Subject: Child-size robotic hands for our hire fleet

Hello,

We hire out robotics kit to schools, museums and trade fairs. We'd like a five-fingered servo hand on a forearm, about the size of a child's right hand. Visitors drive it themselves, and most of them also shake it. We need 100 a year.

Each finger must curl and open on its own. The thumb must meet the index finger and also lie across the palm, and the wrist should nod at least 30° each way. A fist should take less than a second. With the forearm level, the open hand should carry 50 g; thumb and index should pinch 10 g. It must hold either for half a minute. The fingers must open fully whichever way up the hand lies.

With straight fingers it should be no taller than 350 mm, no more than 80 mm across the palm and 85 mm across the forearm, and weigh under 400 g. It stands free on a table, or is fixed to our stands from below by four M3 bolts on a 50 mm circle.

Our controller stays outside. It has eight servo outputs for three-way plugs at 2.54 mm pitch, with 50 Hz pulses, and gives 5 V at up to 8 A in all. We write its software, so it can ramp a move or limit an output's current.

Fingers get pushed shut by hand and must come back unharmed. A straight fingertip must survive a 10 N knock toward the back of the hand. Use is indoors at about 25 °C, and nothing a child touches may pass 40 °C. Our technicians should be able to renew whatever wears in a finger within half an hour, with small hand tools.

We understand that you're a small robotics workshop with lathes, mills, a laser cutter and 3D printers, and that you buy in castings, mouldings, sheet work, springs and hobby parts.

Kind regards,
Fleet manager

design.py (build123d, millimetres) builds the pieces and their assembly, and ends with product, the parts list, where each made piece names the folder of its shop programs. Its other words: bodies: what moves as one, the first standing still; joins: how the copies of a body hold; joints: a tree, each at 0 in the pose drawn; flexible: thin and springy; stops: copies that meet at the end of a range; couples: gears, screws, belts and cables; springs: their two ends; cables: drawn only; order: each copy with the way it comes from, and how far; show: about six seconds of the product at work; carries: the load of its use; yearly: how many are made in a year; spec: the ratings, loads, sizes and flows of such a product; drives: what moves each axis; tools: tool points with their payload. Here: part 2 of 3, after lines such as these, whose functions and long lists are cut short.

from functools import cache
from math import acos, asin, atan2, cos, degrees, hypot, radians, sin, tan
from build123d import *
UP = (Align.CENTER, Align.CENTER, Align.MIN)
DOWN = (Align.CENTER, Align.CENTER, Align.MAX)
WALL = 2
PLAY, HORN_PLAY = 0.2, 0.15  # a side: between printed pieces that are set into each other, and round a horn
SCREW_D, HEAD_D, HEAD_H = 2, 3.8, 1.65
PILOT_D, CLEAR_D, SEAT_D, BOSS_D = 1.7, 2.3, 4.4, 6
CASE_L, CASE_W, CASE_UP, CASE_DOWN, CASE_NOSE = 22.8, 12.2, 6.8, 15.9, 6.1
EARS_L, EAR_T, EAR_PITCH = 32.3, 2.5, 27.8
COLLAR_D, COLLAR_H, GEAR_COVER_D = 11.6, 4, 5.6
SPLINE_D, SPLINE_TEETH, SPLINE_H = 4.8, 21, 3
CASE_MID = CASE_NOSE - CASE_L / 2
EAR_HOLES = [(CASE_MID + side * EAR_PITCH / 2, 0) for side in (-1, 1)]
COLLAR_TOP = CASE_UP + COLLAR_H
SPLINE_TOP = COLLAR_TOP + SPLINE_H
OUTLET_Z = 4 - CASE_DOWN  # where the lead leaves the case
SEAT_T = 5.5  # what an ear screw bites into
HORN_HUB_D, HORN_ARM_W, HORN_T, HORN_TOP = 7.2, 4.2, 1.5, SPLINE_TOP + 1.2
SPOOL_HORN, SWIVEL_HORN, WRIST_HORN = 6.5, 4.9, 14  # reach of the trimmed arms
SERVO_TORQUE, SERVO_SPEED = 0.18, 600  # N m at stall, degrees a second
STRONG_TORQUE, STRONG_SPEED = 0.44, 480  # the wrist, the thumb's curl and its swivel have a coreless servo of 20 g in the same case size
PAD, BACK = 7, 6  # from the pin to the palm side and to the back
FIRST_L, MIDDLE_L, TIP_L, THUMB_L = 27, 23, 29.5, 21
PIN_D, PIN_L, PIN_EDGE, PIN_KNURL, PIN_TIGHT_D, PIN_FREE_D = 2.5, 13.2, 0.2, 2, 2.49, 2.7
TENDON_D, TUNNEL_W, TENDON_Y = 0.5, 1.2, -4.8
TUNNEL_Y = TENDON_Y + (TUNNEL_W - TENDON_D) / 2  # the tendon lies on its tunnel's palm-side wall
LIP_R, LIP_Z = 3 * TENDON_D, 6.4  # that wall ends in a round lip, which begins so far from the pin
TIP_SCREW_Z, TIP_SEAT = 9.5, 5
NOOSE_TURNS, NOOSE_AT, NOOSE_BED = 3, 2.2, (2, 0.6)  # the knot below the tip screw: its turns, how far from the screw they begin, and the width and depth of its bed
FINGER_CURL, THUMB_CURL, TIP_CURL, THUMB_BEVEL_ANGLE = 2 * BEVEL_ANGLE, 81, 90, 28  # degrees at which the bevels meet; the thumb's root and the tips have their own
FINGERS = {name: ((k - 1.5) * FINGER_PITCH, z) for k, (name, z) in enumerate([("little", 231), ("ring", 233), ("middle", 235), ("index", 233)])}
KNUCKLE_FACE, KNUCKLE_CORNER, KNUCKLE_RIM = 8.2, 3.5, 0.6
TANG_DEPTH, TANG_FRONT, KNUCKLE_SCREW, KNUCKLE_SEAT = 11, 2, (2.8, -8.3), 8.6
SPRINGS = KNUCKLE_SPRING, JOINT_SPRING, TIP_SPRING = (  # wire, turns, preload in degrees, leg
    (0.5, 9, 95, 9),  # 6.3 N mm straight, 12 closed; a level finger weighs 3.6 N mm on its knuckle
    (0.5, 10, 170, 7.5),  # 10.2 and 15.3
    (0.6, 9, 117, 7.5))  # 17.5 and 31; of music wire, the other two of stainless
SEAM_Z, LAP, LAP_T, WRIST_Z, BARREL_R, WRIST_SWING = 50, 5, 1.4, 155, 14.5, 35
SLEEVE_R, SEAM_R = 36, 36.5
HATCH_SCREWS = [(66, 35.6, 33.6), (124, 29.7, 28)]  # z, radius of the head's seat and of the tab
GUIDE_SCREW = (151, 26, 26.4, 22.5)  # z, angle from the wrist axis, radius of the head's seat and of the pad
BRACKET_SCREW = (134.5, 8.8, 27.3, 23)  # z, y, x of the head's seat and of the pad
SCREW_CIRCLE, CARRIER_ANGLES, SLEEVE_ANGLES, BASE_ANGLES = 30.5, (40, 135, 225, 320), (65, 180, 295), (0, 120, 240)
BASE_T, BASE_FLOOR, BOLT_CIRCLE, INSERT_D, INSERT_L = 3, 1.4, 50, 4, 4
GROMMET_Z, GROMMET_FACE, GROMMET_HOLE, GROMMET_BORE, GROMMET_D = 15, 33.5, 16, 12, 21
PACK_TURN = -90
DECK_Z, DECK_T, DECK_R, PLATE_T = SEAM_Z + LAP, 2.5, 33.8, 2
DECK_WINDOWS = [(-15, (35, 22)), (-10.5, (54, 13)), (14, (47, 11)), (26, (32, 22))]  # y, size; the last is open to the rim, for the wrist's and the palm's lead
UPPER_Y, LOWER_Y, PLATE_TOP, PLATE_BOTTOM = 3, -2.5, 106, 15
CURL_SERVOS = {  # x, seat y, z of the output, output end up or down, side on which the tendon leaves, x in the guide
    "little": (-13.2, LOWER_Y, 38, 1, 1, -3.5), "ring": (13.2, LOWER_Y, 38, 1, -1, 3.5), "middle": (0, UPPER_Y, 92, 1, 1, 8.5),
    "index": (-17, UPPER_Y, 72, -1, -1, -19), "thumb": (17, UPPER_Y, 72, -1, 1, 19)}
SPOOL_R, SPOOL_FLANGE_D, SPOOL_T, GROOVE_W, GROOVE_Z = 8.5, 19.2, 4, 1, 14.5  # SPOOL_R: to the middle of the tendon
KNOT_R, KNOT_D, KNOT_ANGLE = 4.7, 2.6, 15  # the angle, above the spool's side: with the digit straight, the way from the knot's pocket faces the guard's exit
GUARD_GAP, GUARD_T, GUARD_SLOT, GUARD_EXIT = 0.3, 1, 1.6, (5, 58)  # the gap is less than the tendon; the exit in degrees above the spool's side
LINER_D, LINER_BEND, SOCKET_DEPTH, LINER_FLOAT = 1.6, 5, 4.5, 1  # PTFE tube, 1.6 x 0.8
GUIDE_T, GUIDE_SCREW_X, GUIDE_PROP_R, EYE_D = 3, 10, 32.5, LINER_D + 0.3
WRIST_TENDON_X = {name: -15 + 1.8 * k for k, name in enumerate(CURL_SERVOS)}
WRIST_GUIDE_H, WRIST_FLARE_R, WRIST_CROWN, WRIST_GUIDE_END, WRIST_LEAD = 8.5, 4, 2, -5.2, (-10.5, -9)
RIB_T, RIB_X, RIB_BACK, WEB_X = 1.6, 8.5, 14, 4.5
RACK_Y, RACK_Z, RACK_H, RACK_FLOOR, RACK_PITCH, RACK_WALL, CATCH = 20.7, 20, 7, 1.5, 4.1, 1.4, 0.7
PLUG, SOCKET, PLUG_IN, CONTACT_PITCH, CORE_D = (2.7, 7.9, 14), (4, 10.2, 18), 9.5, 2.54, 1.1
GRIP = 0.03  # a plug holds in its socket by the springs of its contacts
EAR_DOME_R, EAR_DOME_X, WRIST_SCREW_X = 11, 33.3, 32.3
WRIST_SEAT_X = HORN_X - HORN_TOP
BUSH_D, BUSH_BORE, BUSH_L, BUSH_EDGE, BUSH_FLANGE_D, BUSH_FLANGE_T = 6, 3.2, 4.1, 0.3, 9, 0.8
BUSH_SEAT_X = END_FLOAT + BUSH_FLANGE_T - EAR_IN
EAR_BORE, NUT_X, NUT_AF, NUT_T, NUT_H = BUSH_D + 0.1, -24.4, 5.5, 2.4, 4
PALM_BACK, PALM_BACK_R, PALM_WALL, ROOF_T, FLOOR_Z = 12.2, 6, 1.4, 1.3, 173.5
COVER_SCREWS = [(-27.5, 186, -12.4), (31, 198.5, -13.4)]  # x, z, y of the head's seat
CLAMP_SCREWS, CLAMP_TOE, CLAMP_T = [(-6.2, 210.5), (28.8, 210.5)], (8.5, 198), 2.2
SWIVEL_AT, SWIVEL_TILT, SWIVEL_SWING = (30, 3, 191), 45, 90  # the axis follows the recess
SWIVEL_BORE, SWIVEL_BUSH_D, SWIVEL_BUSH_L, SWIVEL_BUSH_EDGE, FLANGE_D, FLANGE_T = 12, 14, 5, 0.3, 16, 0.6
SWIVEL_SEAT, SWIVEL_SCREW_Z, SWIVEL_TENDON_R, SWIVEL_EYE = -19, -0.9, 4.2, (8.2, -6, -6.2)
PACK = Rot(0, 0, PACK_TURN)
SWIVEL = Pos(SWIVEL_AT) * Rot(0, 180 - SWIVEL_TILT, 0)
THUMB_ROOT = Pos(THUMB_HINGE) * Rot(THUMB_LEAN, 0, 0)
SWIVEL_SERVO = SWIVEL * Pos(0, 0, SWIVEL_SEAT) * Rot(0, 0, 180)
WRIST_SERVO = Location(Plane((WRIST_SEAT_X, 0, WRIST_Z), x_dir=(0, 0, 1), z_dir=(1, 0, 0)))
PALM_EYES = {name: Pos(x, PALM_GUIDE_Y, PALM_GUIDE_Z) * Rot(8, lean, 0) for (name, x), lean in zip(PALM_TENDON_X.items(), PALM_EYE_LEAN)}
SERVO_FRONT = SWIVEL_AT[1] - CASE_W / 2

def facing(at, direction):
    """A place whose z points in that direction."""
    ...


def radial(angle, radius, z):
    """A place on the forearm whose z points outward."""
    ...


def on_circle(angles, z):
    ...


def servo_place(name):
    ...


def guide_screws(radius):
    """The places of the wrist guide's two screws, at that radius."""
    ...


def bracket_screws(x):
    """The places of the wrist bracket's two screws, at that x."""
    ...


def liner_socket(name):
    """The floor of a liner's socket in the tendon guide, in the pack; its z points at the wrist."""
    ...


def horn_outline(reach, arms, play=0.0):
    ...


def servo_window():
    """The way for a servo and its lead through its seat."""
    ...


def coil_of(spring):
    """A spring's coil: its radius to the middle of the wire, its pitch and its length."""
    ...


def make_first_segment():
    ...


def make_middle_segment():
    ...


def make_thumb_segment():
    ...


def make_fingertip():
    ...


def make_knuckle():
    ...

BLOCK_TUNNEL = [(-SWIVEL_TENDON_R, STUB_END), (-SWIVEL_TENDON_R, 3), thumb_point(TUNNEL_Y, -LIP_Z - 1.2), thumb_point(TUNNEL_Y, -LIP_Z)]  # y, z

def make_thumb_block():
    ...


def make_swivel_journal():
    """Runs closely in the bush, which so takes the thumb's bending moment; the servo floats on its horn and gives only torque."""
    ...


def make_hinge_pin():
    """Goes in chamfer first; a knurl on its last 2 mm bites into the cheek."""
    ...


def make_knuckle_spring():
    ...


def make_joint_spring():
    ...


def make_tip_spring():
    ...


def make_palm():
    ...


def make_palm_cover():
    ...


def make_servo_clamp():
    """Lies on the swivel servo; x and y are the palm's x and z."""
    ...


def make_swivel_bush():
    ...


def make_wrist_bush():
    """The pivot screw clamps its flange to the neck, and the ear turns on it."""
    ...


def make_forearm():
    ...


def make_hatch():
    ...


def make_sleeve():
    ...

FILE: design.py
def make_base_disc():
    """Closes the sleeve, and takes four M3 bolts from below."""
    with BuildPart() as part:
        Cylinder(SLEEVE_R - WALL - PLAY, BASE_T, align=UP)
        chamfer(part.edges().filter_by(GeomType.CIRCLE), 0.4)
        with Locations((0, 0, BASE_FLOOR)):
            Cylinder(BOLT_CIRCLE / 2 + 1.8, INSERT_L + 2 - BASE_FLOOR, align=UP)  # a ring leads the bolts' pull to the screws
            Cylinder(BOLT_CIRCLE / 2 - 0.2, INSERT_L + 2, align=UP, mode=Mode.SUBTRACT)
        with PolarLocations(BOLT_CIRCLE / 2, 4, 45):
            Cylinder(INSERT_D + 0.2, INSERT_L + 2, align=UP)
            Cylinder(1.7, INSERT_L, align=UP, mode=Mode.SUBTRACT)
            with Locations((0, 0, 1)):
                Cylinder(INSERT_D / 2, INSERT_L + 1, align=UP, mode=Mode.SUBTRACT)
        with Locations(*[place * Rot(180, 0, 0) for place in on_circle(BASE_ANGLES, 0)]):
            CounterBoreHole(CLEAR_D / 2, SEAT_D / 2, HEAD_H + 0.15)
    return part.part


def rack_x(k):
    return (k - 3) * RACK_PITCH


def make_servo_carrier():
    """Three servos above the deck, two below it and further forward, and a rack for the leads' sockets."""
    trough, rim = SOCKET[1] + 2 * PLAY, RACK_Z + RACK_FLOOR + SOCKET[2] + 0.3
    with BuildPart() as part:
        with BuildSketch(Plane.XY.offset(DECK_Z)):
            Circle(DECK_R)
            for y, size in DECK_WINDOWS:
                with Locations((0, y)):
                    RectangleRounded(*size, 3, mode=Mode.SUBTRACT)
            Rectangle(2 * RIB_X + RIB_T, RIB_BACK, align=(Align.CENTER, Align.MIN))  # joins the webs below to the ribs above
            with Locations(*on_circle([angle - PACK_TURN for angle in CARRIER_ANGLES + SLEEVE_ANGLES], 0)):
                Circle(CLEAR_D / 2, mode=Mode.SUBTRACT)
        extrude(amount=DECK_T)
        with BuildSketch(Plane.XZ.offset(-UPPER_Y)):
            half = [(26, DECK_Z), (26, 95), (GUIDE_SCREW_X + 4, PLATE_TOP)]
            Polygon(*half, *[(-x, z) for x, z in reversed(half)], align=None)
            with Locations((0, DECK_Z + 7)):
                RectangleRounded(12, 6, 2, mode=Mode.SUBTRACT)
        extrude(amount=-PLATE_T)
        with Locations((0, LOWER_Y, PLATE_BOTTOM)):
            Box(43, PLATE_T, DECK_Z - PLATE_BOTTOM, align=(Align.CENTER, Align.MIN, Align.MIN))
        for side in (-1, 1):
            with BuildSketch(Plane.YZ.offset(side * WEB_X)):  # web from the lower plate to the rack
                Polygon((LOWER_Y, RACK_Z), (RACK_Y - trough / 2, RACK_Z), (RACK_Y - trough / 2, RACK_Z + RACK_H), (RIB_BACK, RACK_Z + RACK_H), (RIB_BACK, DECK_Z), (LOWER_Y, DECK_Z), align=None)
                with Locations((6.5, RACK_Z + 9), (6.5, RACK_Z + 22)):
                    Circle(4.5, mode=Mode.SUBTRACT)
            extrude(amount=RIB_T / 2, both=True)
            with BuildSketch(Plane.YZ.offset(side * RIB_X)):  # rib behind the upper plate
                foot = UPPER_Y + SEAT_T
                Polygon((UPPER_Y, DECK_Z), (RIB_BACK, DECK_Z), (RIB_BACK, PLATE_TOP - 25), (foot, PLATE_TOP - 4), (foot, PLATE_TOP), (UPPER_Y, PLATE_TOP), align=None)
            extrude(amount=RIB_T / 2, both=True)
        with Locations((-GUIDE_SCREW_X, UPPER_Y + BOSS_D / 2, PLATE_TOP), (GUIDE_SCREW_X, UPPER_Y + BOSS_D / 2, PLATE_TOP)):
            Box(BOSS_D, BOSS_D, 7.5, align=DOWN)
            Hole(PILOT_D / 2, 6)
        for name in CURL_SERVOS:
            with Locations(servo_place(name)):
                with Locations(*EAR_HOLES):
                    Box(4.4, BOSS_D, SEAT_T, align=DOWN)
                    Hole(PILOT_D / 2, SEAT_T + 1)
                add(servo_window(), mode=Mode.SUBTRACT)
        with Locations((0, RACK_Y, RACK_Z)):  # the sockets stand on two ledges, which take a pull on their leads
            Box(7 * RACK_PITCH + 2 * RACK_WALL, trough + 2 * RACK_WALL, RACK_H, align=UP)
            Box(7 * RACK_PITCH, PLUG[1], RACK_H, align=UP, mode=Mode.SUBTRACT)
            with Locations((0, 0, RACK_FLOOR)):
                Box(7 * RACK_PITCH, trough, RACK_H, align=UP, mode=Mode.SUBTRACT)
        for k in range(7):  # a catch over each socket's rim
            with BuildSketch(Plane.YZ.offset(rack_x(k))):
                with Locations((RACK_Y + trough / 2, rim)):
                    root = RACK_Z + RACK_H - rim
                    Polygon((0, root), (RACK_WALL, root), (RACK_WALL, 2), (0.4, 2), (-CATCH - PLAY, 0.3), (-CATCH - PLAY, 0), (0, 0), align=None)
            extrude(amount=RACK_PITCH / 2 - 0.4, both=True)
    return part.part


def make_tendon_guide():
    """Stands on the carrier, with an eye and a liner's socket in the plane of each spool; two legs prop it against the shell."""
    sockets = [Pos(0, 0, -PLATE_TOP) * liner_socket(name) for name in CURL_SERVOS]
    with BuildPart() as bell:  # the eye under a socket widens toward the spool
        with BuildSketch(Plane.XZ):
            with BuildLine():
                TangentArc((TUNNEL_W / 2, 0), (TUNNEL_W / 2 + 1.5, -5), tangent=(0, -1))
                Polyline((TUNNEL_W / 2 + 1.5, -5), (0, -5), (0, 0), (TUNNEL_W / 2, 0))
            make_face()
        revolve(axis=Axis.Z)
    with BuildPart() as part:
        with BuildSketch() as outline:
            half = [(7, -21), (23, -14.5), (23, -8.5), (GUIDE_SCREW_X + 4, UPPER_Y + BOSS_D + 2)]
            Polygon(*half, *[(-x, y) for x, y in reversed(half)], align=None)
            fillet(outline.vertices(), 2)
            with Locations((0, -2.5)):
                RectangleRounded(27, 10, 4, mode=Mode.SUBTRACT)
            with Locations((-GUIDE_SCREW_X, UPPER_Y), (GUIDE_SCREW_X, UPPER_Y)):
                Rectangle(4, GUIDE_PROP_R, align=(Align.CENTER, Align.MIN))
            Circle(GUIDE_PROP_R, mode=Mode.INTERSECT)
        extrude(amount=GUIDE_T)
        with Locations((0, UPPER_Y + BOSS_D + 0.1, 0)):  # a lip that hooks behind the carrier's bosses
            Box(2 * GUIDE_SCREW_X + 2, 1.5, 2, align=(Align.CENTER, Align.MIN, Align.MAX))
        with Locations(*[place * Pos(0, 0, SOCKET_DEPTH) for place in sockets]):
            Cylinder(EYE_D / 2 + 1.2, SOCKET_DEPTH + 1.5, align=DOWN)
            CounterSinkHole(EYE_D / 2, EYE_D / 2 + 0.5, SOCKET_DEPTH, 60)
        with Locations(*sockets):
            add(bell.part, mode=Mode.SUBTRACT)
        with Locations((-GUIDE_SCREW_X, UPPER_Y + BOSS_D / 2), (GUIDE_SCREW_X, UPPER_Y + BOSS_D / 2)):
            Hole(CLEAR_D / 2)
    return part.part


def make_spool():
    """Sits over a trimmed horn. The tendon's stopper knot lies in the pocket at +y, which is open to the face; a straight way with rounded lips leads from there to the groove."""
    root, flange, half = SPOOL_R - TENDON_D / 2, SPOOL_FLANGE_D / 2, SPOOL_T / 2
    with BuildPart() as part:
        with BuildSketch(Plane.XZ):
            Polygon((CLEAR_D / 2, -half), (flange, -half), (flange, -1.1), (root, -GROOVE_W / 2), (root, GROOVE_W / 2), (flange, 1.1), (flange, half), (CLEAR_D / 2, half), align=None)
        revolve(axis=Axis.Z)
        extrude(Plane.XY.offset(HORN_TOP - GROOVE_Z) * horn_outline(SPOOL_HORN, 2, HORN_PLAY), amount=-SPOOL_T, mode=Mode.SUBTRACT)
        with Locations((0, KNOT_R, 0)):
            Hole(KNOT_D / 2)
        with BuildSketch():
            aside = degrees(asin((GROOVE_W / 2 + LIP_R) / (root - LIP_R)))
            lips, rim = ([Vector(0, radius).rotate(Axis.Z, side * aside) for side in (1, -1)] for radius in (root - LIP_R, flange))
            Polygon(*lips, *reversed(rim), align=None)
            with Locations(*lips):
                Circle(LIP_R, mode=Mode.SUBTRACT)
            with Locations((0, KNOT_R)):
                Rectangle(GROOVE_W, root - KNOT_R, align=(Align.CENTER, Align.MIN))
        extrude(amount=GROOVE_W / 2, both=True, mode=Mode.SUBTRACT)
    return part.part


def make_spool_guard():
    """Closes the spool's groove, so that a slack tendon stays in it. It is centred on the servo's collar, keyed by the gear cover and kept on by the spool; +y is up."""
    bore, floor = SPOOL_FLANGE_D / 2 + GUARD_GAP, GROOVE_Z - SPOOL_T / 2 - 2 * PLAY
    with BuildPart() as part:
        with BuildSketch(Plane.XY.offset(COLLAR_TOP)):
            Circle(bore + GUARD_T)
        extrude(amount=GROOVE_Z + SPOOL_T / 2 - COLLAR_TOP)
        with Locations((0, 0, floor)):
            Cylinder(bore, SPOOL_T + 1, align=UP, mode=Mode.SUBTRACT)
        with BuildSketch(Plane.XY.offset(COLLAR_TOP)):  # the skirt
            Circle(COLLAR_D / 2 + 1.5)
            Circle(COLLAR_D / 2 + 0.05, mode=Mode.SUBTRACT)
            Rectangle(GEAR_COVER_D + 0.1, 2 * COLLAR_D, mode=Mode.SUBTRACT)
        extrude(amount=1 - COLLAR_H)
        with BuildSketch(Plane.XY.offset(COLLAR_TOP)):  # the floor is a hub with four spokes
            Circle(bore - 0.8)
            Circle(COLLAR_D / 2 + 1.7, mode=Mode.SUBTRACT)
            Rectangle(2 * bore, 3, mode=Mode.SUBTRACT)
            Rectangle(3, 2 * bore, mode=Mode.SUBTRACT)
            Circle(HORN_HUB_D / 2 + 0.5)
        extrude(amount=floor - COLLAR_TOP, mode=Mode.SUBTRACT)
        for start in (GUARD_EXIT[0], 180 - GUARD_EXIT[1]):  # an exit on each side, for spools of either hand; the tendon is threaded through it
            with BuildSketch(Plane.XZ.rotated((0, 0, start))):
                with Locations((bore, GROOVE_Z)):
                    Rectangle(4 * GUARD_T, GUARD_SLOT)
            revolve(axis=Axis.Z, revolution_arc=GUARD_EXIT[1] - GUARD_EXIT[0], mode=Mode.SUBTRACT)
    return part.part


def pad_point(angle, radius, along):
    """A point on the flat of a pad in the neck."""
    return radius * cos(radians(angle)) - along * sin(radians(angle)), radius * sin(radians(angle)) + along * cos(radians(angle))


def make_wrist_bracket():
    """Carries the wrist servo, and seats on two pads in the neck."""
    z, y, _, pad = BRACKET_SCREW
    back, gap = WRIST_SEAT_X - SEAT_T, CASE_W / 2 + 0.4
    with BuildPart() as part:
        with BuildSketch(Plane.YZ.offset(back)):
            with Locations((0, WRIST_Z)):
                Circle(BARREL_R - WALL - 0.4)
            Rectangle(18, 400, mode=Mode.INTERSECT)
            Polygon((-9, z - 3), (9, z - 3), (9, WRIST_Z), (-9, WRIST_Z), align=None)
        extrude(amount=SEAT_T)
        with BuildSketch(Plane.XY.offset(z - 3)):
            Polygon((back, gap), (pad, gap), (pad, 2 * y - gap), (pad - 1, y + 2.8), (WRIST_SEAT_X, y + 2.8), (back, 9), align=None)
            mirror(about=Plane.XZ)
        extrude(amount=6)
        with Locations(WRIST_SERVO):
            add(servo_window(), mode=Mode.SUBTRACT)
            with Locations(*EAR_HOLES):
                Hole(PILOT_D / 2, SEAT_T)
        with Locations(*bracket_screws(pad)):
            Hole(PILOT_D / 2, 6.5)
    return part.part


def make_wrist_guide():
    """Bends the five liners about the wrist's axis, so that the wrist doesn't pull their tendons; the palm's lead lies in its open corner."""
    _, angle, _, pad = GUIDE_SCREW
    first, last, cheek = WRIST_TENDON_X["little"] - EYE_D / 2, WRIST_TENDON_X["thumb"] + EYE_D / 2, EYE_D / 2 + WRIST_FLARE_R + 1
    with BuildPart() as part:
        with BuildSketch(Plane.XY.offset(WRIST_Z)):
            half = [(WRIST_GUIDE_END, cheek), (WRIST_LEAD[0] - 3.5, cheek), (WRIST_LEAD[0] - 3.5, 12), pad_point(180 - angle, pad, -2.3), pad_point(180 - angle, pad, 2.3)]
            Polygon(*half, *[(x, -y) for x, y in reversed(half)], align=None)
        extrude(amount=-WRIST_GUIDE_H)
        with Locations((WRIST_GUIDE_END, 0, WRIST_Z)):
            Box(WRIST_GUIDE_END - first + 1.5, 2 * cheek, WRIST_CROWN, align=(Align.MAX, Align.CENTER, Align.MIN))
        with BuildSketch(Plane.YZ.offset(first)):  # one slot between two rounded cheeks
            with Locations((0, WRIST_Z + (WRIST_CROWN - WRIST_GUIDE_H) / 2)):
                Rectangle(EYE_D + 2 * WRIST_FLARE_R, WRIST_GUIDE_H + WRIST_CROWN)
                with GridLocations(EYE_D + 2 * WRIST_FLARE_R, 1, 2, 1):
                    SlotOverall(WRIST_GUIDE_H + WRIST_CROWN + 0.2, 2 * WRIST_FLARE_R, rotation=90, mode=Mode.SUBTRACT)
        extrude(amount=last - first, dir=(1, 0, 0), mode=Mode.SUBTRACT)
        with Locations(facing((NUT_X + NUT_H + 0.8, 0, WRIST_Z), (-1, 0, 0))):  # keeps the pivot nut in its pocket
            Cylinder(NUT_AF / 2 + 0.6, NUT_H, align=UP, mode=Mode.SUBTRACT)
        with Locations(*guide_screws(pad)):
            Hole(PILOT_D / 2, 4.7)
    return part.part


# ---------------------------------------------------------------- bought parts


def make_servo_case():
    with BuildPart() as case:
        with Locations((CASE_MID, 0, -CASE_DOWN)):
            Box(CASE_L, CASE_W, CASE_UP + CASE_DOWN, align=UP)
        fillet(case.edges().filter_by(Axis.Z), 0.6)
        with BuildSketch():
            with Locations((CASE_MID, 0)):
                RectangleRounded(EARS_L, CASE_W, 1)
            with Locations(*EAR_HOLES):
                Circle(SCREW_D / 2 + 0.05, mode=Mode.SUBTRACT)
        extrude(amount=EAR_T)
        with BuildSketch(Plane.XY.offset(CASE_UP)):
            Circle(COLLAR_D / 2)
            with Locations((-6.6, 0)):
                Circle(GEAR_COVER_D / 2)
        extrude(amount=COLLAR_H)
        with Locations((0, 0, COLLAR_TOP)):
            Hole(SPLINE_D / 2 + 0.05, 2)
        with Locations((CASE_NOSE, 0, OUTLET_Z)):
            Box(3, 3 * CORE_D + 0.6, CORE_D + 0.6, mode=Mode.SUBTRACT)
    return case.part


def spline_section():
    with BuildSketch() as section:
        steps = 2 * SPLINE_TEETH
        Polygon(*[Vector(SPLINE_D / 2 - 0.25 * (k % 2), 0).rotate(Axis.Z, 360 * k / steps) for k in range(steps)], align=None)
    return section.sketch


def make_servo_output():
    with BuildPart() as output:
        with Locations((0, 0, COLLAR_TOP - 2)):
            Cylinder(SPLINE_D / 2, 2.4, align=UP)
        extrude(Plane.XY.offset(COLLAR_TOP + 0.4) * spline_section(), amount=SPLINE_H - 0.4)
        with Locations((0, 0, SPLINE_TOP)):
            Hole(1, SPLINE_H + 1.4)
    return output.part


def make_wrist_servo_case():
    return make_servo_case()


def make_wrist_servo_output():
    return make_servo_output()


def make_swivel_servo_case():
    return make_servo_case()


def make_swivel_servo_output():
    return make_servo_output()


def make_thumb_servo_case():
    return make_servo_case()


def make_thumb_servo_output():
    return make_servo_output()


def horn(reach, arms):
    with BuildPart() as part:
        extrude(Plane.XY.offset(HORN_TOP) * horn_outline(reach, arms), amount=-HORN_T)
        with Locations((0, 0, HORN_TOP)):
            Cylinder(HORN_HUB_D / 2, HORN_TOP - COLLAR_TOP - 0.5, align=DOWN)
        extrude(Plane.XY.offset(SPLINE_TOP) * spline_section(), amount=-SPLINE_H, mode=Mode.SUBTRACT)
        Cylinder(1.1, HORN_TOP, align=UP, mode=Mode.SUBTRACT)
    return part.part


def make_spool_horn():
    return horn(SPOOL_HORN, 2)


def make_swivel_horn():
    return horn(SWIVEL_HORN, 2)


def make_wrist_horn():
    return horn(WRIST_HORN, 1)


def screw(d, length, head_d, head_h, point=0.0, socket=0.0, dome=0.0):
    """A pan, button or cap screw; the head bears on z = 0."""
    with BuildPart() as part:
        with BuildSketch(Plane.XZ):
            with BuildLine():
                tip = [(0.2, -length), (d / 2, point - length)] if point else [(0.38 * d, -length), (d / 2, 0.12 * d - length)]
                Polyline((head_d / 2 - dome, head_h), (0, head_h), (0, -length), *tip, (d / 2, 0), (head_d / 2, 0), (head_d / 2, head_h - dome))
                RadiusArc((head_d / 2 - dome, head_h), (head_d / 2, head_h - dome), 1.2 * dome)
            make_face()
        revolve(axis=Axis.Z)
        with BuildSketch(Plane.XY.offset(head_h)):
            if socket:
                RegularPolygon(socket / 2, 6, major_radius=False)
            else:
                Rectangle(d, 0.45)
                Rectangle(0.45, d)
        extrude(amount=-0.6 * head_h, mode=Mode.SUBTRACT)
    return part.part


def make_short_screw():
    return screw(SCREW_D, 6, HEAD_D, HEAD_H, point=1.6, dome=0.9)


def make_screw():
    return screw(SCREW_D, 8, HEAD_D, HEAD_H, point=1.6, dome=0.9)


def make_long_screw():
    return screw(SCREW_D, 10, HEAD_D, HEAD_H, point=1.6, dome=0.9)


def make_spool_screw():
    return screw(2, 6, 4, 1.6, dome=0.8)


def make_swivel_screw():
    return screw(2, 8, 4, 1.6, dome=0.8)


def make_wrist_screw():
    return screw(2, 8, 3.8, 2, socket=1.5, dome=0.2)


def make_pivot_screw():
    return screw(3, 10, 5.7, 1.65, socket=2, dome=1.4)


def make_pivot_nut():
    with BuildPart() as nut:
        with BuildSketch():
            RegularPolygon(NUT_AF / 2, 6, major_radius=False)
        extrude(amount=NUT_T)
        with Locations((0, 0, NUT_T)):
            Cone(2.6, 2.2, NUT_H - NUT_T, align=UP)
        Hole(1.5)
    return nut.part


def make_insert():
    with BuildPart() as insert:
        Cylinder(INSERT_D / 2, INSERT_L, align=DOWN)
        Hole(1.5)
    return insert.part


def make_grommet():
    with BuildPart() as grommet:
        with Locations((0, 0, 1), (0, 0, -WALL - 1)):
            Cylinder(GROMMET_D / 2, 2)
        fillet(grommet.edges().filter_by(GeomType.CIRCLE), 0.8)
        Cylinder(GROMMET_HOLE / 2, WALL, align=DOWN)
        Hole(GROMMET_BORE / 2)
    return grommet.part


def make_plug():
    """Three-way servo plug, keyed by two bevelled edges; its mouth is at z = 0, its lead leaves at the top."""
    with BuildPart() as plug:
        Box(*PLUG, align=UP)
        chamfer(plug.edges().filter_by(Axis.Z).group_by(Axis.X)[-1], 0.7)
        with GridLocations(1, CONTACT_PITCH, 1, 3):
            Box(0.7, 0.7, 6, align=UP, mode=Mode.SUBTRACT)
            with Locations((PLUG[0] / 2, 0, 6)):
                Box(0.8, 1.4, 3, mode=Mode.SUBTRACT)
    return plug.part


def make_socket():
    """Shrouded end of an extension lead; its lead leaves at z = 0."""
    with BuildPart() as socket:
        Box(*SOCKET, align=UP)
        with BuildSketch(Plane.XY.offset(SOCKET[2])) as mouth:
            Rectangle(PLUG[0] - GRIP, PLUG[1])
            chamfer(mouth.vertices().group_by(Axis.X)[-1], 0.7)
        extrude(amount=-PLUG_IN, mode=Mode.SUBTRACT)
        with Locations((0, 0, SOCKET[2] - PLUG_IN)):
            with GridLocations(1, CONTACT_PITCH, 1, 3):
                Box(0.64, 0.64, 5.5, align=UP)
    return socket.part


# ---------------------------------------------------------------- where the copies stand

DIGITS = [*FINGERS, "thumb"]
ROOTS = {**{name: Pos(x, 0, z) for name, (x, z) in FINGERS.items()}, "thumb": SWIVEL * THUMB_ROOT}
FIRST = {name: THUMB_L if name == "thumb" else FIRST_L for name in DIGITS}
HINGES = {name: [ROOTS[name] * Pos(0, 0, z) for z in (0, FIRST[name], FIRST[name] + MIDDLE_L)] for name in DIGITS}
SERVOS = [*[PACK * servo_place(name) for name in DIGITS], SWIVEL_SERVO, WRIST_SERVO]
GUARDS = [PACK * Pos(x, y, z) * Rot(90, 0, 0) for x, y, z, *_ in CURL_SERVOS.values()]
SWIVEL_PAY_OUT = SWIVEL_SWING * (HORN_HUB_D + TENDON_D) / 2 / SPOOL_R  # degrees of the thumb's spool, for what the swivel winds on its horn
KNOTS = [KNOT_ANGLE - SWIVEL_PAY_OUT * (name == "thumb") for name in DIGITS]
SPOOLS = [place * Rot(0, 0, side * (knot - 90)) for place, knot, (*_, side, _) in zip(GUARDS, KNOTS, CURL_SERVOS.values())]
SOCKETS = [PACK * Pos(rack_x(k), RACK_Y, RACK_Z + RACK_FLOOR) for k in range(7)]
LOOSE_PLUGS = [Pos(x, y, PLUG[0] / 2) * Rot(0, 0, heading) * Rot(0, -90, 0) * Rot(180, 0, 0) for x, y, heading in
               [(-108, -50, 58), (-119, -46, 56), (-130, -43, 56), (-141, -27, 72), (-158, -33, 52), (-165, -24, 50), (-171, -14, 48)]]
FROM_BELOW = Rot(180, 0, 0)
SCREWS = {  # the 2 x 8 tapping screws, by what they hold
    "ears": [place * Pos(x, y, EAR_T) for place in (*SERVOS[:5], WRIST_SERVO) for x, y in EAR_HOLES],
    "guide": [PACK * Pos(side * GUIDE_SCREW_X, UPPER_Y + BOSS_D / 2, PLATE_TOP + GUIDE_T) for side in (-1, 1)],
    "carrier": [place * FROM_BELOW for place in on_circle(CARRIER_ANGLES, DECK_Z)],
    "base": [place * FROM_BELOW for place in on_circle(BASE_ANGLES, HEAD_H + 0.15)],
    "wrist guide": guide_screws(GUIDE_SCREW[2]),
    "clamp": [facing((x, SERVO_FRONT - CLAMP_T, z), (0, -1, 0)) for x, z in CLAMP_SCREWS],
    "knuckles": [facing((x + KNUCKLE_SCREW[0], KNUCKLE_SEAT, z + KNUCKLE_SCREW[1]), (0, 1, 0)) for x, z in FINGERS.values()]}

if __name__ == "__main__":
    knuckle, first_segment, middle_segment, fingertip = make_knuckle(), make_first_segment(), make_middle_segment(), make_fingertip()
    servo_case, servo_output, spool_horn, spool, plug, socket = make_servo_case(), make_servo_output(), make_spool_horn(), make_spool(), make_plug(), make_socket()

    spool_guard, knuckle_spring, joint_spring, tip_spring = make_spool_guard(), make_knuckle_spring(), make_joint_spring(), make_tip_spring()
    short_screw, tapping_screw, long_screw, spool_screw, hinge_pin, insert = make_short_screw(), make_screw(), make_long_screw(), make_spool_screw(), make_hinge_pin(), make_insert()
    assembly = Compound(children=[
        Pos() * make_forearm(),  # Forearm-1
        Pos() * make_hatch(),  # Hatch-1
        Pos() * make_sleeve(),  # Sleeve-1
        Pos() * make_base_disc(),  # Base disc-1
        PACK * make_servo_carrier(),  # Servo carrier-1
        PACK * Pos(0, 0, PLATE_TOP) * make_tendon_guide(),  # Tendon guide-1
        Pos() * make_wrist_bracket(),  # Wrist bracket-1
        Pos() * make_wrist_guide(),  # Wrist guide-1
        facing((BUSH_SEAT_X, 0, WRIST_Z), (-1, 0, 0)) * make_wrist_bush(),  # Wrist bush-1
        Pos() * make_palm(),  # Palm-1
        Pos() * make_palm_cover(),  # Palm cover-1
        Pos(0, SERVO_FRONT, 0) * Rot(90, 0, 0) * make_servo_clamp(),  # Servo clamp-1
        SWIVEL * make_swivel_bush(),  # Swivel bush-1
        SWIVEL * make_thumb_block(),  # Thumb block-1
        SWIVEL * Pos(0, 0, -SWIVEL_BUSH_L) * make_swivel_journal(),  # Swivel journal-1
        *[ROOTS[name] * knuckle for name in FINGERS],  # Knuckle
        *[HINGES[name][0] * first_segment for name in FINGERS],  # First segment
        HINGES["thumb"][0] * make_thumb_segment(),  # Thumb segment-1
        *[HINGES[name][1] * middle_segment for name in DIGITS],  # Middle segment
        *[HINGES[name][2] * fingertip for name in DIGITS],  # Fingertip
        *[HINGES[name][0] * knuckle_spring for name in DIGITS],  # Knuckle spring
        *[HINGES[name][1] * joint_spring for name in DIGITS],  # Joint spring
        *[HINGES[name][2] * tip_spring for name in DIGITS],  # Tip spring
        *[HINGES[name][k] * Pos(-PIN_L / 2, 0, 0) * Rot(0, 90, 0) * hinge_pin for k in range(3) for name in DIGITS],  # Hinge pin
        *[place * servo_case for place in SERVOS[:4]],  # Servo case
        *[place * servo_output for place in SPOOLS[:4]],  # Servo output
        SWIVEL_SERVO * make_swivel_servo_case(),  # Swivel servo case-1
        SWIVEL_SERVO * make_swivel_servo_output(),  # Swivel servo output-1
        SERVOS[4] * make_thumb_servo_case(),  # Thumb servo case-1
        SPOOLS[4] * make_thumb_servo_output(),  # Thumb servo output-1
        WRIST_SERVO * make_wrist_servo_case(),  # Wrist servo case-1
        WRIST_SERVO * make_wrist_servo_output(),  # Wrist servo output-1
        *[place * spool_guard for place in GUARDS],  # Spool guard
        *[place * spool_horn for place in SPOOLS],  # Spool horn
        *[place * Pos(0, 0, GROOVE_Z) * spool for place in SPOOLS],  # Spool
        *[place * Pos(0, 0, GROOVE_Z + SPOOL_T / 2) * spool_screw for place in SPOOLS],  # Spool screw
        WRIST_SERVO * make_wrist_horn(),  # Wrist horn-1
        facing((WRIST_SCREW_X, 0, WRIST_Z), (1, 0, 0)) * make_wrist_screw(),  # Wrist screw-1
        facing((BUSH_SEAT_X - BUSH_L, 0, WRIST_Z), (-1, 0, 0)) * make_pivot_screw(),  # Pivot screw-1
        Location(Plane.YZ.offset(NUT_X)) * Pos(0, WRIST_Z) * make_pivot_nut(),  # Pivot nut-1
        SWIVEL_SERVO * make_swivel_horn(),  # Swivel horn-1
        SWIVEL * Pos(0, 0, SWIVEL_SCREW_Z) * make_swivel_screw(),  # Swivel screw-1
        *[place * tapping_screw for places in SCREWS.values() for place in places],  # Screw
        *[HINGES[name][2] * facing((0, -TIP_SEAT - TENDON_D, TIP_SCREW_Z), (0, -1, 0)) * short_screw for name in DIGITS],  # Tip screw
        *[radial(180, seat, z) * short_screw for z, seat, _ in HATCH_SCREWS],  # Hatch screw
        *[facing((x, seat, z), (0, -1, 0)) * long_screw for x, z, seat in COVER_SCREWS],  # Cover screw
        *[place * long_screw for place in bracket_screws(BRACKET_SCREW[2])],  # Bracket screw
        *[place * FROM_BELOW * long_screw for place in on_circle(SLEEVE_ANGLES, DECK_Z - DECK_T)],  # Sleeve screw
        *[Rot(0, 0, 45 + 90 * k) * Pos(BOLT_CIRCLE / 2, 0, INSERT_L + 2) * insert for k in range(4)],  # Insert
        facing((0, GROMMET_FACE, GROMMET_Z), (0, 1, 0)) * make_grommet(),  # Grommet-1
        *[place * socket for place in SOCKETS],  # Extension socket
        *[place * Pos(0, 0, SOCKET[2] - PLUG_IN) * plug for place in SOCKETS],  # Servo plug
        *[place * plug for place in LOOSE_PLUGS],  # Extension plug
    ])


# ---------------------------------------------------------------- how it works


def point(place, *at):
    return list((place * Pos(*at)).position) if at else list(place.position)


def way(place, *along):
    return list(Vector(point(place, *along)) - place.position)


def copies(piece, *numbers):
    return [f"{piece}-{n}" for n in numbers]


def screws(*uses):
    """The names of the 2 x 8 screws that hold these things."""
    listed = [use for use, places in SCREWS.items() for _ in places]
    return [f"Screw-{n}" for n, use in enumerate(listed, 1) if use in uses]


def digit(name):
    """A digit's bodies from its root to its tip, the piece of each, and the spring and pin of each hinge."""
    n, thumb = DIGITS.index(name) + 1, name == "thumb"
    return ([("thumb block" if thumb else "palm"), f"{name} first", f"{name} middle", f"{name} tip"],
            ["Thumb block-1" if thumb else f"Knuckle-{n}", "Thumb segment-1" if thumb else f"First segment-{n}", f"Middle segment-{n}", f"Fingertip-{n}"],
            [f"{kind} spring-{n}" for kind in ("Knuckle", "Joint", "Tip")], copies("Hinge pin", n, n + 5, n + 10))


def hinge_names(name):
    return [f"{name} curl", f"{name} middle hinge", f"{name} tip hinge"]


CURL = {name: (THUMB_CURL if name == "thumb" else FINGER_CURL, FINGER_CURL, TIP_CURL) for name in DIGITS}


def spool_ratio(name):
    """Degrees of the spool for one degree at the digit's root, where the tendon runs from lip to lip."""
    bend = LIP_R + TENDON_D / 2

    def length(angle):
        return (Vector(0, TENDON_Y - bend, LIP_Z).rotate(Axis.X, angle) - Vector(0, TENDON_Y - bend, -LIP_Z)).length + bend * radians(angle)

    return round(degrees((length(0) - length(CURL[name][0])) / SPOOL_R) / CURL[name][0], 2)


def leg_tip(place, spring, side):
    radius, _, length = coil_of(spring)
    return point(place, side * length / 2, radius, side * spring[3])


def laid(stations, radius):
    """A cable along (body, point) stations, its corners rounded."""
    spots = [Vector(at) for _, at in stations]
    legs = [b - a for a, b in zip(spots, spots[1:])]
    through = [[stations[0][0], list(spots[0]), list(legs[0].normalized())]]
    for k, (before, after) in enumerate(zip(legs, legs[1:]), 1):
        room = [leg.length * (0.9 if end else 0.48) for leg, end in ((before, k == 1), (after, k == len(legs) - 1))]
        ease = min(radius * tan(radians(before.get_angle(after)) / 2), *room)
        ends = ((-ease, before), (ease, after)) if ease > 0.1 else ((0, after),)
        through += [[stations[k][0], list(spots[k] + leg.normalized() * step), list(leg.normalized())] for step, leg in ends]
    return [*through, [stations[-1][0], list(spots[-1]), list(legs[-1].normalized())]]


def lined_way(name):
    """The stations from a socket in the tendon guide over the wrist's axis to a socket in the palm."""
    socket, axis, rib = PACK * liner_socket(name), Vector(WRIST_TENDON_X[name], 0, WRIST_Z), PALM_EYES[name].position
    stations = [("forearm", point(socket, 0, 0, LINER_FLOAT)), *[("forearm", axis - Vector(0, 0, z)) for z in (WRIST_GUIDE_H - 3, WRIST_CROWN)],
                ("palm", axis + (rib - axis).normalized() * WRIST_CROWN), *[("palm", point(PALM_EYES[name], 0, 0, z)) for z in (-1.7, 3.4 if name == "thumb" else 1.7)]]
    if name == "thumb":
        return [*stations, *[("palm", point(SWIVEL * Pos(SWIVEL_EYE), x, 0, 0)) for x in (SOCKET_DEPTH + 1.5, 0)]]
    mouth = Vector(point(ROOTS[name], 0, TUNNEL_Y, -TANG_DEPTH - ROOF_T))
    over_clamp = [rib + (mouth - rib) * part for part in (0.3, 0.82)] * (name != "little")
    return [*stations, *[("palm", (at.X, SERVO_FRONT - CLAMP_T - EYE_D / 2, at.Z)) for at in over_clamp], ("palm", mouth), ("palm", point(ROOTS[name], 0, TUNNEL_Y, -KNUCKLE_FACE))]


def liner(name):
    """PTFE tube, captive between its sockets with end float, so that it guides the tendon and takes no thrust."""
    return {"d": LINER_D, "finish": "white plastic", "through": laid(lined_way(name), LINER_BEND)}


def noose(place):
    """Points and directions of a closed loop round the tip screw's shank, knotted round the standing part, and of its tail; the screw's head only keeps it on."""
    under_head, turn = place * Pos(0, -TIP_SEAT - TENDON_D / 2, TIP_SCREW_Z), (SCREW_D + TENDON_D) / 2
    loop = [(under_head * Rot(0, -angle, 0) * Pos(turn, 0, 0), (0, 0, 1)) for angle in (-20, 90, 200)]
    turns = [(under_head * Rot(0, 0, 180 + 120 * k) * Pos(TENDON_D, 0, -NOOSE_AT - TENDON_D * k / 3), (0, 1, -0.16)) for k in range(3 * NOOSE_TURNS - 1)]
    tail = (under_head * Pos(-TENDON_D - 0.1, 0, -NOOSE_AT - (NOOSE_TURNS + 3) * TENDON_D), (0, 0, -1))
    return [[point(at), way(at, *along)] for at, along in [(under_head * Pos(0, 0, -NOOSE_AT), (0, 0, 1)), *loop, *turns, tail]]


def tendon(name):
    """Pre-stretched braided polyethylene of 200 N, from its stopper knot in the spool through liner and tunnels to its knot round the tip screw."""
    side, k = CURL_SERVOS[name][4], DIGITS.index(name)
    links, hinges, eye_at = digit(name)[0], HINGES[name], Vector(point(PACK * liner_socket(name), 0, 0, -1.5))
    reach = (GUARDS[k].inverse() * Pos(eye_at)).position
    wrap = degrees(atan2(reach.Y, side * reach.X) - acos(SPOOL_R / hypot(reach.X, reach.Y))) - KNOTS[k]

    def on_spool(radius, angle):
        return f"{name} spool", point(GUARDS[k] * Rot(0, 0, side * (KNOTS[k] + angle)), side * radius, 0, GROOVE_Z)

    stations = [on_spool(KNOT_R, 0), on_spool(SPOOL_R, 0), *[on_spool(SPOOL_R / cos(radians(wrap / 2)), wrap / 2)] * (wrap > 0), ("forearm", eye_at), *lined_way(name)]
    if name == "thumb":
        stations += [("palm", point(SWIVEL * Pos(SWIVEL_EYE), -1, 0, 0)), ("thumb block", point(SWIVEL, 0, -SWIVEL_TENDON_R, SWIVEL_EYE[2])),
                     *[("thumb block", point(SWIVEL, 0, *at)) for at in BLOCK_TUNNEL[1:3]]]
    for n, place in enumerate(hinges):
        stations += [(links[n], point(place, 0, TENDON_Y, 0.7 - LIP_Z)), (links[n + 1], point(place, 0, TENDON_Y - 0.3 * (n == 2), LIP_Z - 0.7))]
    lined, bare = laid(stations, LINER_BEND), laid(stations, LIP_R + 0.5)
    through = [*[at for at in bare if at[0] == f"{name} spool"], *[at for at in lined if at[0] in ("forearm", "palm")], *[at for at in bare if at[0] in links and at[0] != "palm"]]
    return {"d": TENDON_D, "finish": "#23262b plastic", "through": [*through, *[[links[3], *at] for at in noose(hinges[2])]]}


def flat_lead(stations, steps, radius, colours):
    """Three cores side by side along the stations; steps: from core to core at each."""
    return [{"d": CORE_D, "finish": colour, "through": laid([(body, Vector(at) + step * core) for (body, at), step in zip(stations, steps)], radius)}
            for core, colour in zip((-1, 0, 1), colours)]


def legs_of(stations):
    return [(Vector(b) - Vector(a)).normalized() for (_, a), (_, b) in zip(stations, stations[1:])]


def mitred(across):
    """The step from core to core at each corner between legs that lie so."""
    return [(a + b) * CORE_D / (1 + a.dot(b)) for a, b in zip(across, across[1:])]


def servo_lead(k):
    """From a servo's case to its plug in the rack."""
    place, socket, top = SERVOS[k], SOCKETS[RACK_ORDER.index(k)], SOCKET[2] - PLUG_IN + PLUG[2]
    body = "palm" if k == SWIVEL_LEAD else "forearm"
    stations = [(body, point(place, CASE_NOSE - 1.5, 0, OUTLET_Z)), (body, point(place, CASE_NOSE + LEAD_BEND, 0, OUTLET_Z)), *LEAD_ROUTES[k],
                ("forearm", point(socket, 0, 0, top + 6)), ("forearm", point(socket, 0, 0, top))]
    legs, across, last = legs_of(stations), [Vector(way(place, 0, 1, 0))], Vector(way(socket, 0, CONTACT_PITCH, 0))
    for before, after in zip(legs, legs[1:]):
        across.append(across[-1] - (before + after) * across[-1].dot(after) / (1 + before.dot(after)))
    sense = 1 if last.dot(across[-1]) >= 0 else -1
    return flat_lead(stations, [across[0] * CORE_D, *mitred(across), last * sense], LEAD_BEND, lead_colours(k in (THUMB_LEAD, SWIVEL_LEAD, WRIST_LEAD_NO))[::sense])


def extension(n):
    """From a socket in the rack to the grommet, where the seven lie one on another, and round the back to its plug on the table."""
    socket, plug_place, level = SOCKETS[n], LOOSE_PLUGS[-1 - n], (3 - n) * 1.3
    x, y, _ = point(socket)
    route = [point(socket), (x, y, GROMMET_Z - 2 + level), (x - 2, y + 6, GROMMET_Z - 2 + level), (0, 21, GROMMET_Z + level), (0, 86 - 6 * n, GROMMET_Z + level),
             (-62 + 3 * n, 80 - 7 * n, 4), (-132 + 8.5 * n, 44 - 7 * n, 2), point(plug_place, 0.5, 0, PLUG[2] + 10), point(plug_place, 0, 0, PLUG[2])]
    stations = [("forearm", at) for at in route]
    across = [Vector(way(socket, 0, 1, 0)), *[Vector(leg.Y, -leg.X).normalized() for leg in legs_of(stations)[1:]]]
    steps = [across[0] * CONTACT_PITCH, *mitred(across), across[-1] * CONTACT_PITCH]
    return flat_lead(stations, steps, 30, lead_colours(RACK_ORDER[n] == WRIST_LEAD_NO))


def lead_colours(strong):
    return ["black plastic", "#d3221b plastic", "white plastic"] if strong else ["#5a2d1c plastic", "#d3221b plastic", "#f0661e plastic"]


LEAD_BEND, THUMB_LEAD, SWIVEL_LEAD, WRIST_LEAD_NO = 4.6, 4, 5, 6
RACK_ORDER = [WRIST_LEAD_NO, 3, 0, 2, 1, THUMB_LEAD, SWIVEL_LEAD]  # the servos, as their plugs stand from the back to the front; the two at the ends are plugged last
LEAD_ROUTES = [[], [], [("forearm", point(PACK, 0, 24, 102.7))], [], [],
               [("palm", point(SWIVEL_SERVO, CASE_NOSE + LEAD_BEND, 12.5, -8)), *[("palm", at) for at in ((-20, -9.8, 180), (-20.3, -5.5, 171))],
                *[("forearm", at) for at in ((-19.8, -6.3, 159.5), (*WRIST_LEAD, 157), (*WRIST_LEAD, 144), (-2, -19, 128), (-2, -24, 112), (10, -21, 108), (14, -15, 122), (23, -17, 116),
                                             (25, -16.5, 98), (27, -12.5, 62))]],  # it hangs in a loop that gives the wrist its slack
               [("forearm", at) for at in ((-5, 0, WRIST_Z + 10.7), (-3.4, 0, 152), (-3.4, 7, 136), (12, 17, 121), (24, 16.5, 110), (27, 12.5, 62))]]


def digit_steps(name):
    """Each spring is wound with pliers and pushed into its tongue, whose pocket keeps it so; the fork comes on at a slant, and its bridge takes the free leg over."""
    _, pieces, springs, pins = digit(name)
    root, steps = HINGES[name][0], []
    for k in (2, 1, 0):
        steps += [{"put": [springs[k]], "from": way(root, 0, 0, -1), "travel": 20}, {"put": [pieces[k]], "from": way(root, 0, sin(radians(20)), -cos(radians(20))), "travel": 20},
                  {"put": [pins[k]], "from": way(root, 1, 0, 0), "travel": 18}]
    steps += [{"put": ["Swivel journal-1"], "from": way(SWIVEL, 0, 0, -1), "travel": 12}] * (name == "thumb")
    return {"group": name, "steps": [{"put": [pieces[3]]}, *steps, {"put": [f"Tip screw-{DIGITS.index(name) + 1}"], "from": way(root, 0, -1, 0), "travel": 12}]}


def put(names, side, travel=15):
    return {"put": [names] if isinstance(names, str) else names, "from": list(side), "travel": travel}


def driven_in(use):
    """A step for each screw of that use, along its own axis."""
    return [put(name, way(place, 0, 0, 1), 10) for name, place in zip(screws(use), SCREWS[use])]


def fingers(k, angle):
    """The same hinge of all four fingers at that angle."""
    return {hinge_names(name)[k]: angle for name in FINGERS}


def printed(material, *names):
    return {name: {"folder": name.lower().replace(" ", "_"), "material": material, "finish": "#ecebe4 plastic"} for name in names}


def servo(n):
    return [f"Servo case-{n}", f"Servo output-{n}"]


FRONT, REAR, ABOVE, BELOW, LEFT, RIGHT, OUTWARD = (0, -1, 0), (0, 1, 0), (0, 0, 1), (0, 0, -1), (-1, 0, 0), (1, 0, 0), way(SWIVEL, 0, 0, 1)
SERVO = "hobby servo micro 13 g, metal gears, 0.18 N m"
STRONG_SERVO = "hobby servo micro 20 g, digital, coreless, steel gears, 0.44 N m"
WRIST_UNIT, SWIVEL_UNIT = ["Wrist servo case-1", "Wrist servo output-1"], ["Swivel servo case-1", "Swivel servo output-1"]
CURL_UNITS = {**{name: servo(n) for n, name in enumerate(FINGERS, 1)}, "thumb": ["Thumb servo case-1", "Thumb servo output-1"]}
SPLINE_THREAD = [{"male": False, "d": 2, "pitch": 0.4, "from": [0, 0, SPLINE_TOP], "to": [0, 0, COLLAR_TOP - 1.4]}]
HORN = {"material": "pom", "finish": "white plastic", "grams": 0.3}
TENDON_EFFICIENCY = {name: 0.55 if name == "thumb" else 0.85 for name in DIGITS}  # from the spool to the first hinge; the thumb's tendon also turns round the swivel
STALL_PULL = {name: 1000 * (STRONG_TORQUE if name == "thumb" else SERVO_TORQUE) / SPOOL_R for name in DIGITS}  # newtons at the spool
ROOT_TORQUE = {name: STALL_PULL[name] * TENDON_EFFICIENCY[name] * -TENDON_Y / 1000 for name in DIGITS}  # at stall, on the straight root hinge, where the arm is least
PINCH = {"thumb swivel": 14, "thumb curl": 79, "index middle hinge": 17}  # with the index's root closed, the two pads meet

product = {
    "name": "Five-finger servo hand",
    "yearly": 100,
    "pieces": {
        # The resin is a tough grade like ABS
        **printed("resin", "Forearm", "Hatch", "Sleeve", "Palm cover", "Thumb block", "Knuckle", "First segment", "Thumb segment", "Middle segment", "Fingertip"),
        **printed("PA12", "Palm", "Servo clamp", "Servo carrier", "Tendon guide", "Spool", "Spool guard", "Wrist bracket", "Wrist guide"),
        **printed("PETG", "Base disc"),
        "Wrist bush": {"folder": "wrist_bush", "material": "brass C360", "finish": "brass"},
        "Swivel bush": {"folder": "swivel_bush", "material": "brass C360", "finish": "brass"},
        "Swivel journal": {"folder": "swivel_journal", "material": "stainless steel 303", "finish": "stainless steel"},
        "Hinge pin": {"folder": "hinge_pin", "material": "stainless steel 304", "finish": "stainless steel"},
        "Knuckle spring": {"folder": "knuckle_spring", "material": "stainless spring steel 301", "finish": "stainless steel", "flexible": True},
        "Joint spring": {"folder": "joint_spring", "material": "stainless spring steel 301", "finish": "stainless steel", "flexible": True},
        "Tip spring": {"folder": "tip_spring", "material": "spring steel", "finish": "phosphated steel", "flexible": True},
        "Servo case": {"bought": SERVO, "material": "pa6, glass-filled", "finish": "black plastic", "grams": 12.7},
        "Servo output": {"bought": SERVO, "material": "brass", "finish": "brass", "grams": 0.69, "threads": SPLINE_THREAD},
        **{f"{axis} servo case": {"bought": STRONG_SERVO, "material": "aluminium", "finish": "black plastic", "grams": 19.3} for axis in ("Wrist", "Thumb", "Swivel")},
        **{f"{axis} servo output": {"bought": STRONG_SERVO, "material": "steel", "finish": "steel", "grams": 0.7, "threads": SPLINE_THREAD} for axis in ("Wrist", "Thumb", "Swivel")},
        "Spool horn": {"bought": f"double horn for a 21-tooth spline, arms cut to {SPOOL_HORN}", **HORN},
        "Swivel horn": {"bought": f"double horn for a 21-tooth spline, arms cut to {SWIVEL_HORN}", **HORN},
        "Wrist horn": {"bought": f"single aluminium horn for a 21-tooth spline, arm {WRIST_HORN}", "material": "aluminium", "finish": "aluminium", "grams": 0.5},
        "Screw": {"bought": "TAPPING 2x8"},
        "Tip screw": {"bought": "TAPPING 2x6"},
        "Hatch screw": {"bought": "TAPPING 2x6"},
        "Cover screw": {"bought": "TAPPING 2x10"},
        "Bracket screw": {"bought": "TAPPING 2x10"},
        "Sleeve screw": {"bought": "TAPPING 2x10"},
        # The three kinds of centre screw have a nylon locking patch
        "Spool screw": {"bought": "ISO7045 M2x6"},
        "Swivel screw": {"bought": "ISO7045 M2x8"},
        "Wrist screw": {"bought": "ISO4762 M2x8", "finish": "blackened steel"},
        "Pivot screw": {"bought": "ISO7380 M3x10"},
        "Pivot nut": {"bought": "ISO10511 M3"},
        "Insert": {"bought": "INSERT M3x4"},
        "Grommet": {"bought": "rubber grommet for a 16 mm hole, 16 x 12, 2 mm panel", "material": "rubber", "finish": "black rubber", "grams": 1.4, "flexible": True},
        "Servo plug": {"bought": "servo plug, 3 ways at 2.54, keyed, 3 A", "material": "PA6", "finish": "black plastic", "grams": 0.4},
        "Extension socket": {"bought": "servo extension socket, 3 ways at 2.54, keyed, 3 A", "material": "PA6", "finish": "black plastic", "grams": 0.7},
        "Extension plug": {"bought": "servo extension plug, 3 ways at 2.54, keyed, 3 A", "material": "PA6", "finish": "black plastic", "grams": 0.4}},
    "bodies": {
        "forearm": ["Forearm-1"],
        "palm": ["Palm-1", "Palm cover-1", "Servo clamp-1", "Swivel bush-1", SWIVEL_UNIT[0], "Wrist servo output-1", "Wrist horn-1", "Wrist screw-1",
                 *copies("Cover screw", 1, 2), *screws("clamp", "knuckles"), *[digit(name)[k][0] for name in FINGERS for k in (1, 3)]],
        "thumb block": ["Thumb block-1", "Swivel journal-1", SWIVEL_UNIT[1], "Swivel horn-1", "Swivel screw-1", digit("thumb")[3][0]],
        **{links[k + 1]: [pieces[k + 1], springs[k], pins[k + 1] if k < 2 else f"Tip screw-{n}"]
           for n, (links, pieces, springs, pins) in enumerate(map(digit, DIGITS), 1) for k in range(3)},
        **{f"{name} spool": [*[f"{piece}-{n}" for piece in ("Spool", "Spool horn", "Spool screw")], CURL_UNITS[name][1]] for n, name in enumerate(DIGITS, 1)}},
    "joins": [
        *[[pins[k], pieces[k], "press"] for _, pieces, _, pins in map(digit, DIGITS) for k in range(3)],
        ["Swivel bush-1", "Palm-1", "glue"], ["Swivel journal-1", "Thumb block-1", "glue"], ["Grommet-1", "Sleeve-1", "snap"],
        *[[name, "Base disc-1", "press"] for name in copies("Insert", 1, 2, 3, 4)],
        *[[f"Extension socket-{n}", other, how] for n in range(1, 8) for other, how in (("Servo carrier-1", "snap"), (f"Servo plug-{n}", "press"))]],
    "joints": [
        {"name": "wrist", "type": "hinge", "on": "forearm", "moves": "palm", "at": [0, 0, WRIST_Z], "axis": [1, 0, 0], "range": [-WRIST_SWING, WRIST_SWING]},
        {"name": "thumb swivel", "type": "hinge", "on": "palm", "moves": "thumb block", "at": point(SWIVEL), "axis": way(SWIVEL, 0, 0, -1), "range": [0, SWIVEL_SWING]},
        *[{"name": hinge_names(name)[k], "type": "hinge", "on": digit(name)[0][k], "moves": digit(name)[0][k + 1], "at": point(place), "axis": way(place, 1, 0, 0), "range": [0, CURL[name][k]]}
          for name in DIGITS for k, place in enumerate(HINGES[name])],
        *[{"name": f"{name} spool", "type": "hinge", "on": "forearm", "moves": f"{name} spool", "at": point(place, 0, 0, GROOVE_Z), "axis": way(place, 0, 0, -CURL_SERVOS[name][4])}
          for name, place in zip(DIGITS, GUARDS)]],
    # Two degrees past the controller's limits the palm's lug stops the wrist, either way, and the block's heel the swivel.
    "stops": [{"joint": hinge_names(name)[k], "at": at, "between": digit(name)[1][k:k + 2]} for name in DIGITS for k in range(3) for at in (0, CURL[name][k])],
    # A tendon fixes only the sum of its three hinges, and the springs say which one moves: with 2.1 N at the spool a finger's root is closed, from 2.9 N
    # its middle hinge follows, and from 5.6 N its tip. A link that meets something stops, and the next one closes round it.
    # A spool turns 65 degrees for the root, as many for the middle hinge and 21 until the fingertip lies on the palm: 152 of its 180.
    "couples": [{"follows": f"{name} spool", "drive": f"{name} curl", "ratio": spool_ratio(name), "cable": True} for name in DIGITS],
    "springs": [{"copy": digit(name)[2][k], "from": [digit(name)[0][k], leg_tip(place, spring, -1)], "to": [digit(name)[0][k + 1], leg_tip(place, spring, 1)]}
                for name in DIGITS for k, (place, spring) in enumerate(zip(HINGES[name], SPRINGS))],
    # A servo is rated at a third of its stall torque. With the forearm level and the load in the open hand the wrist needs 0.11 N m of its 0.147.
    # A digit's figure is that of its root hinge alone, before its spring. A finger's spool is rated at 7.1 N and the thumb's at 17; a fist takes 5.6 and 4.4.
    # A pinch of 0.45 N takes 6.4 N of the index, whose middle hinge works while its root lies on the closed stop and its tip on the straight one,
    # and 10 N of the thumb, whose root works while it stays straight; the lips' friction of 0.1 is counted. On things up to 30 thick the rated pull gives 0.4 N; 10 g need 0.16.
    "drives": [
        {"joint": "wrist", "by": WRIST_UNIT, "rated": round(STRONG_TORQUE / 3, 3), "peak": STRONG_TORQUE, "speed": STRONG_SPEED},
        {"joint": "thumb swivel", "by": SWIVEL_UNIT, "rated": round(STRONG_TORQUE / 3, 3), "peak": STRONG_TORQUE, "speed": STRONG_SPEED},
        *[{"joint": f"{name} curl", "by": CURL_UNITS[name], "rated": round(ROOT_TORQUE[name] / 3, 3), "peak": round(ROOT_TORQUE[name], 3),
           "speed": round((STRONG_SPEED if name == "thumb" else SERVO_SPEED) / spool_ratio(name), -1), **({"with": "thumb swivel"} if name == "thumb" else {})} for name in DIGITS]],
    "tools": [{"on": "Palm cover-1", "at": [0, -28, 212], "payload_kg": 0.05}, {"on": "Fingertip-4", "at": point(HINGES["index"][2], 0, -PAD, TIP_L - 8), "payload_kg": 0.01}],
    # Supply: one rail of 5 V, 8 A from the outside controller, behind its stop switch; seven stalled servos draw 7.7 A.
    # Each servo holds its own driver and potentiometer, and takes ground (brown or black), 5 V (red; 0.8 A at most, the wrist, the thumb's curl and its swivel 1.5) and a 50 Hz pulse (orange or white)
    # through its lead, its plug in the rack and one extension: 1 wrist, 2 index, 3 little, 4 middle, 5 ring, 6 thumb curl, 7 thumb swivel.
    # The leads are cut to length; the swivel servo is bought with one of 320 mm. There is no brake, fan or other sensor.
    # In the controller each lead has a resettable fuse against shorts (0.35 A hold, the three strong servos' 0.75) and a shunt, by which it keeps two limits.
    # Pull: when a servo has drawn a third of its stall current for a second, its pulse is taken back, so that it holds with its rated torque; a pinch is closed slowly, and only up to that current.
    # Hold time: when a servo's mean current over 200 s, a case's time to warm up, reaches 0.12 A, it is eased back to that current until the mean has fallen.
    # From cold a finger holds its rated pull for at least 90 s, the hand a pinch for 83 and the level wrist its load for 64; a fist with straight tips (3 N) is held for good.
    # The forearm's six servos so make 3.6 W at most. The vents (900 mm2 in, 840 out and 75 higher) carry off 1.4 W and the shell 2.2: in a room of 25 C the air inside reaches 38, a case 54 and the wall 32.
    "cables": [*map(tendon, DIGITS), *map(liner, DIGITS), *[core for k in range(7) for core in (*servo_lead(k), *extension(k))]],
    # While the pack lies open on the bench, each servo is driven to its open end, where the spool's way faces the guard's exit. The tendon is pushed straight
    # through both, knotted on the spool's face and led up through its eye in the guide; no spool comes off for this, nor for a new tendon.
    # The liners and the palm's lead hang from the hand, and go down through the neck as it is put on. As the pack goes in, wires draw the tendons up through
    # liners and digits, and the liners are set in their sockets through the hatch. Each tendon is tied just taut round its tip screw, which is then run down on the loop.
    # The servo's spare travel lets its zero take up 3 mm of slack; for more, a new stopper knot is tied on the spool's face.
    # Each extension is one lead with its socket and plug, and is threaded through the grommet as the sleeve goes on
    "order": [
        *map(digit_steps, DIGITS),
        {"group": "hand", "steps": [
            {"put": ["Palm-1"]}, put("Swivel bush-1", OUTWARD, 25), put(SWIVEL_UNIT, FRONT, 30),
            put("Swivel horn-1", OUTWARD, 30), put("@thumb", OUTWARD, 30), put("Swivel screw-1", OUTWARD, 30), put("Servo clamp-1", FRONT), put(screws("clamp"), FRONT),
            *[put(f"@{name}", ABOVE, 20) for name in FINGERS], put(screws("knuckles"), REAR), put("Wrist bush-1", RIGHT, 8)]},
        {"group": "wrist drive", "steps": [{"put": ["Wrist bracket-1"]}, put(WRIST_UNIT, RIGHT, 30), put(screws("ears")[10:], RIGHT)]},
        {"group": "servo pack", "steps": [
            {"put": ["Servo carrier-1"]}, *[put(f"Extension socket-{n}", ABOVE, 90) for n in range(1, 8)], *[put(unit, LEFT, 30) for unit in CURL_UNITS.values()], put(screws("ears")[:10], LEFT),
            *[put(copies(piece, 1, 2, 3, 4, 5), LEFT) for piece in ("Spool guard", "Spool horn", "Spool", "Spool screw")], put("Tendon guide-1", ABOVE), put(screws("guide"), ABOVE),
            {"put": copies("Servo plug", *range(2, 7)), "path": [[0, 0, PLUG_IN + 1], [0, -45, 0]]}]},
        {"group": "lower arm", "steps": [{"put": ["Sleeve-1"]}, put("Grommet-1", REAR)]},
        {"group": "base", "steps": [{"put": ["Base disc-1"]}, put(copies("Insert", 1, 2, 3, 4), ABOVE)]},
        {"put": ["Forearm-1"]},
        {"put": ["Pivot nut-1"], "path": [[8, 0, 0], [0, 0, -115]]},
        {"put": ["@wrist drive"], "path": [[-4, 0, 0], [0, 0, -125]]}, put("Wrist horn-1", RIGHT), put(copies("Bracket screw", 1, 2), RIGHT),
        put("Wrist guide-1", BELOW, 110), *driven_in("wrist guide"),
        put("@hand", ABOVE, 35), put("Wrist screw-1", RIGHT), put("Pivot screw-1", LEFT),
        put("@servo pack", BELOW, 65), put(screws("carrier"), BELOW),
        *[{"put": [name], "path": [[0, 0, PLUG_IN + 1], [0, 3.6 * side, 0], [0, 0, -6], [0, 3 * side, 0], [0, 0, -55]]} for name, side in zip(copies("Servo plug", 1, 7), (1, -1))],
        put("@lower arm", BELOW, 45), put(copies("Sleeve screw", 1, 2, 3), BELOW, 60), put("@base", BELOW), put(screws("base"), BELOW),
        put("Palm cover-1", FRONT, 15), put(copies("Cover screw", 1, 2), FRONT), put("Hatch-1", LEFT), put(copies("Hatch screw", 1, 2), LEFT),
        put(copies("Extension plug", *range(1, 8)), ABOVE)],
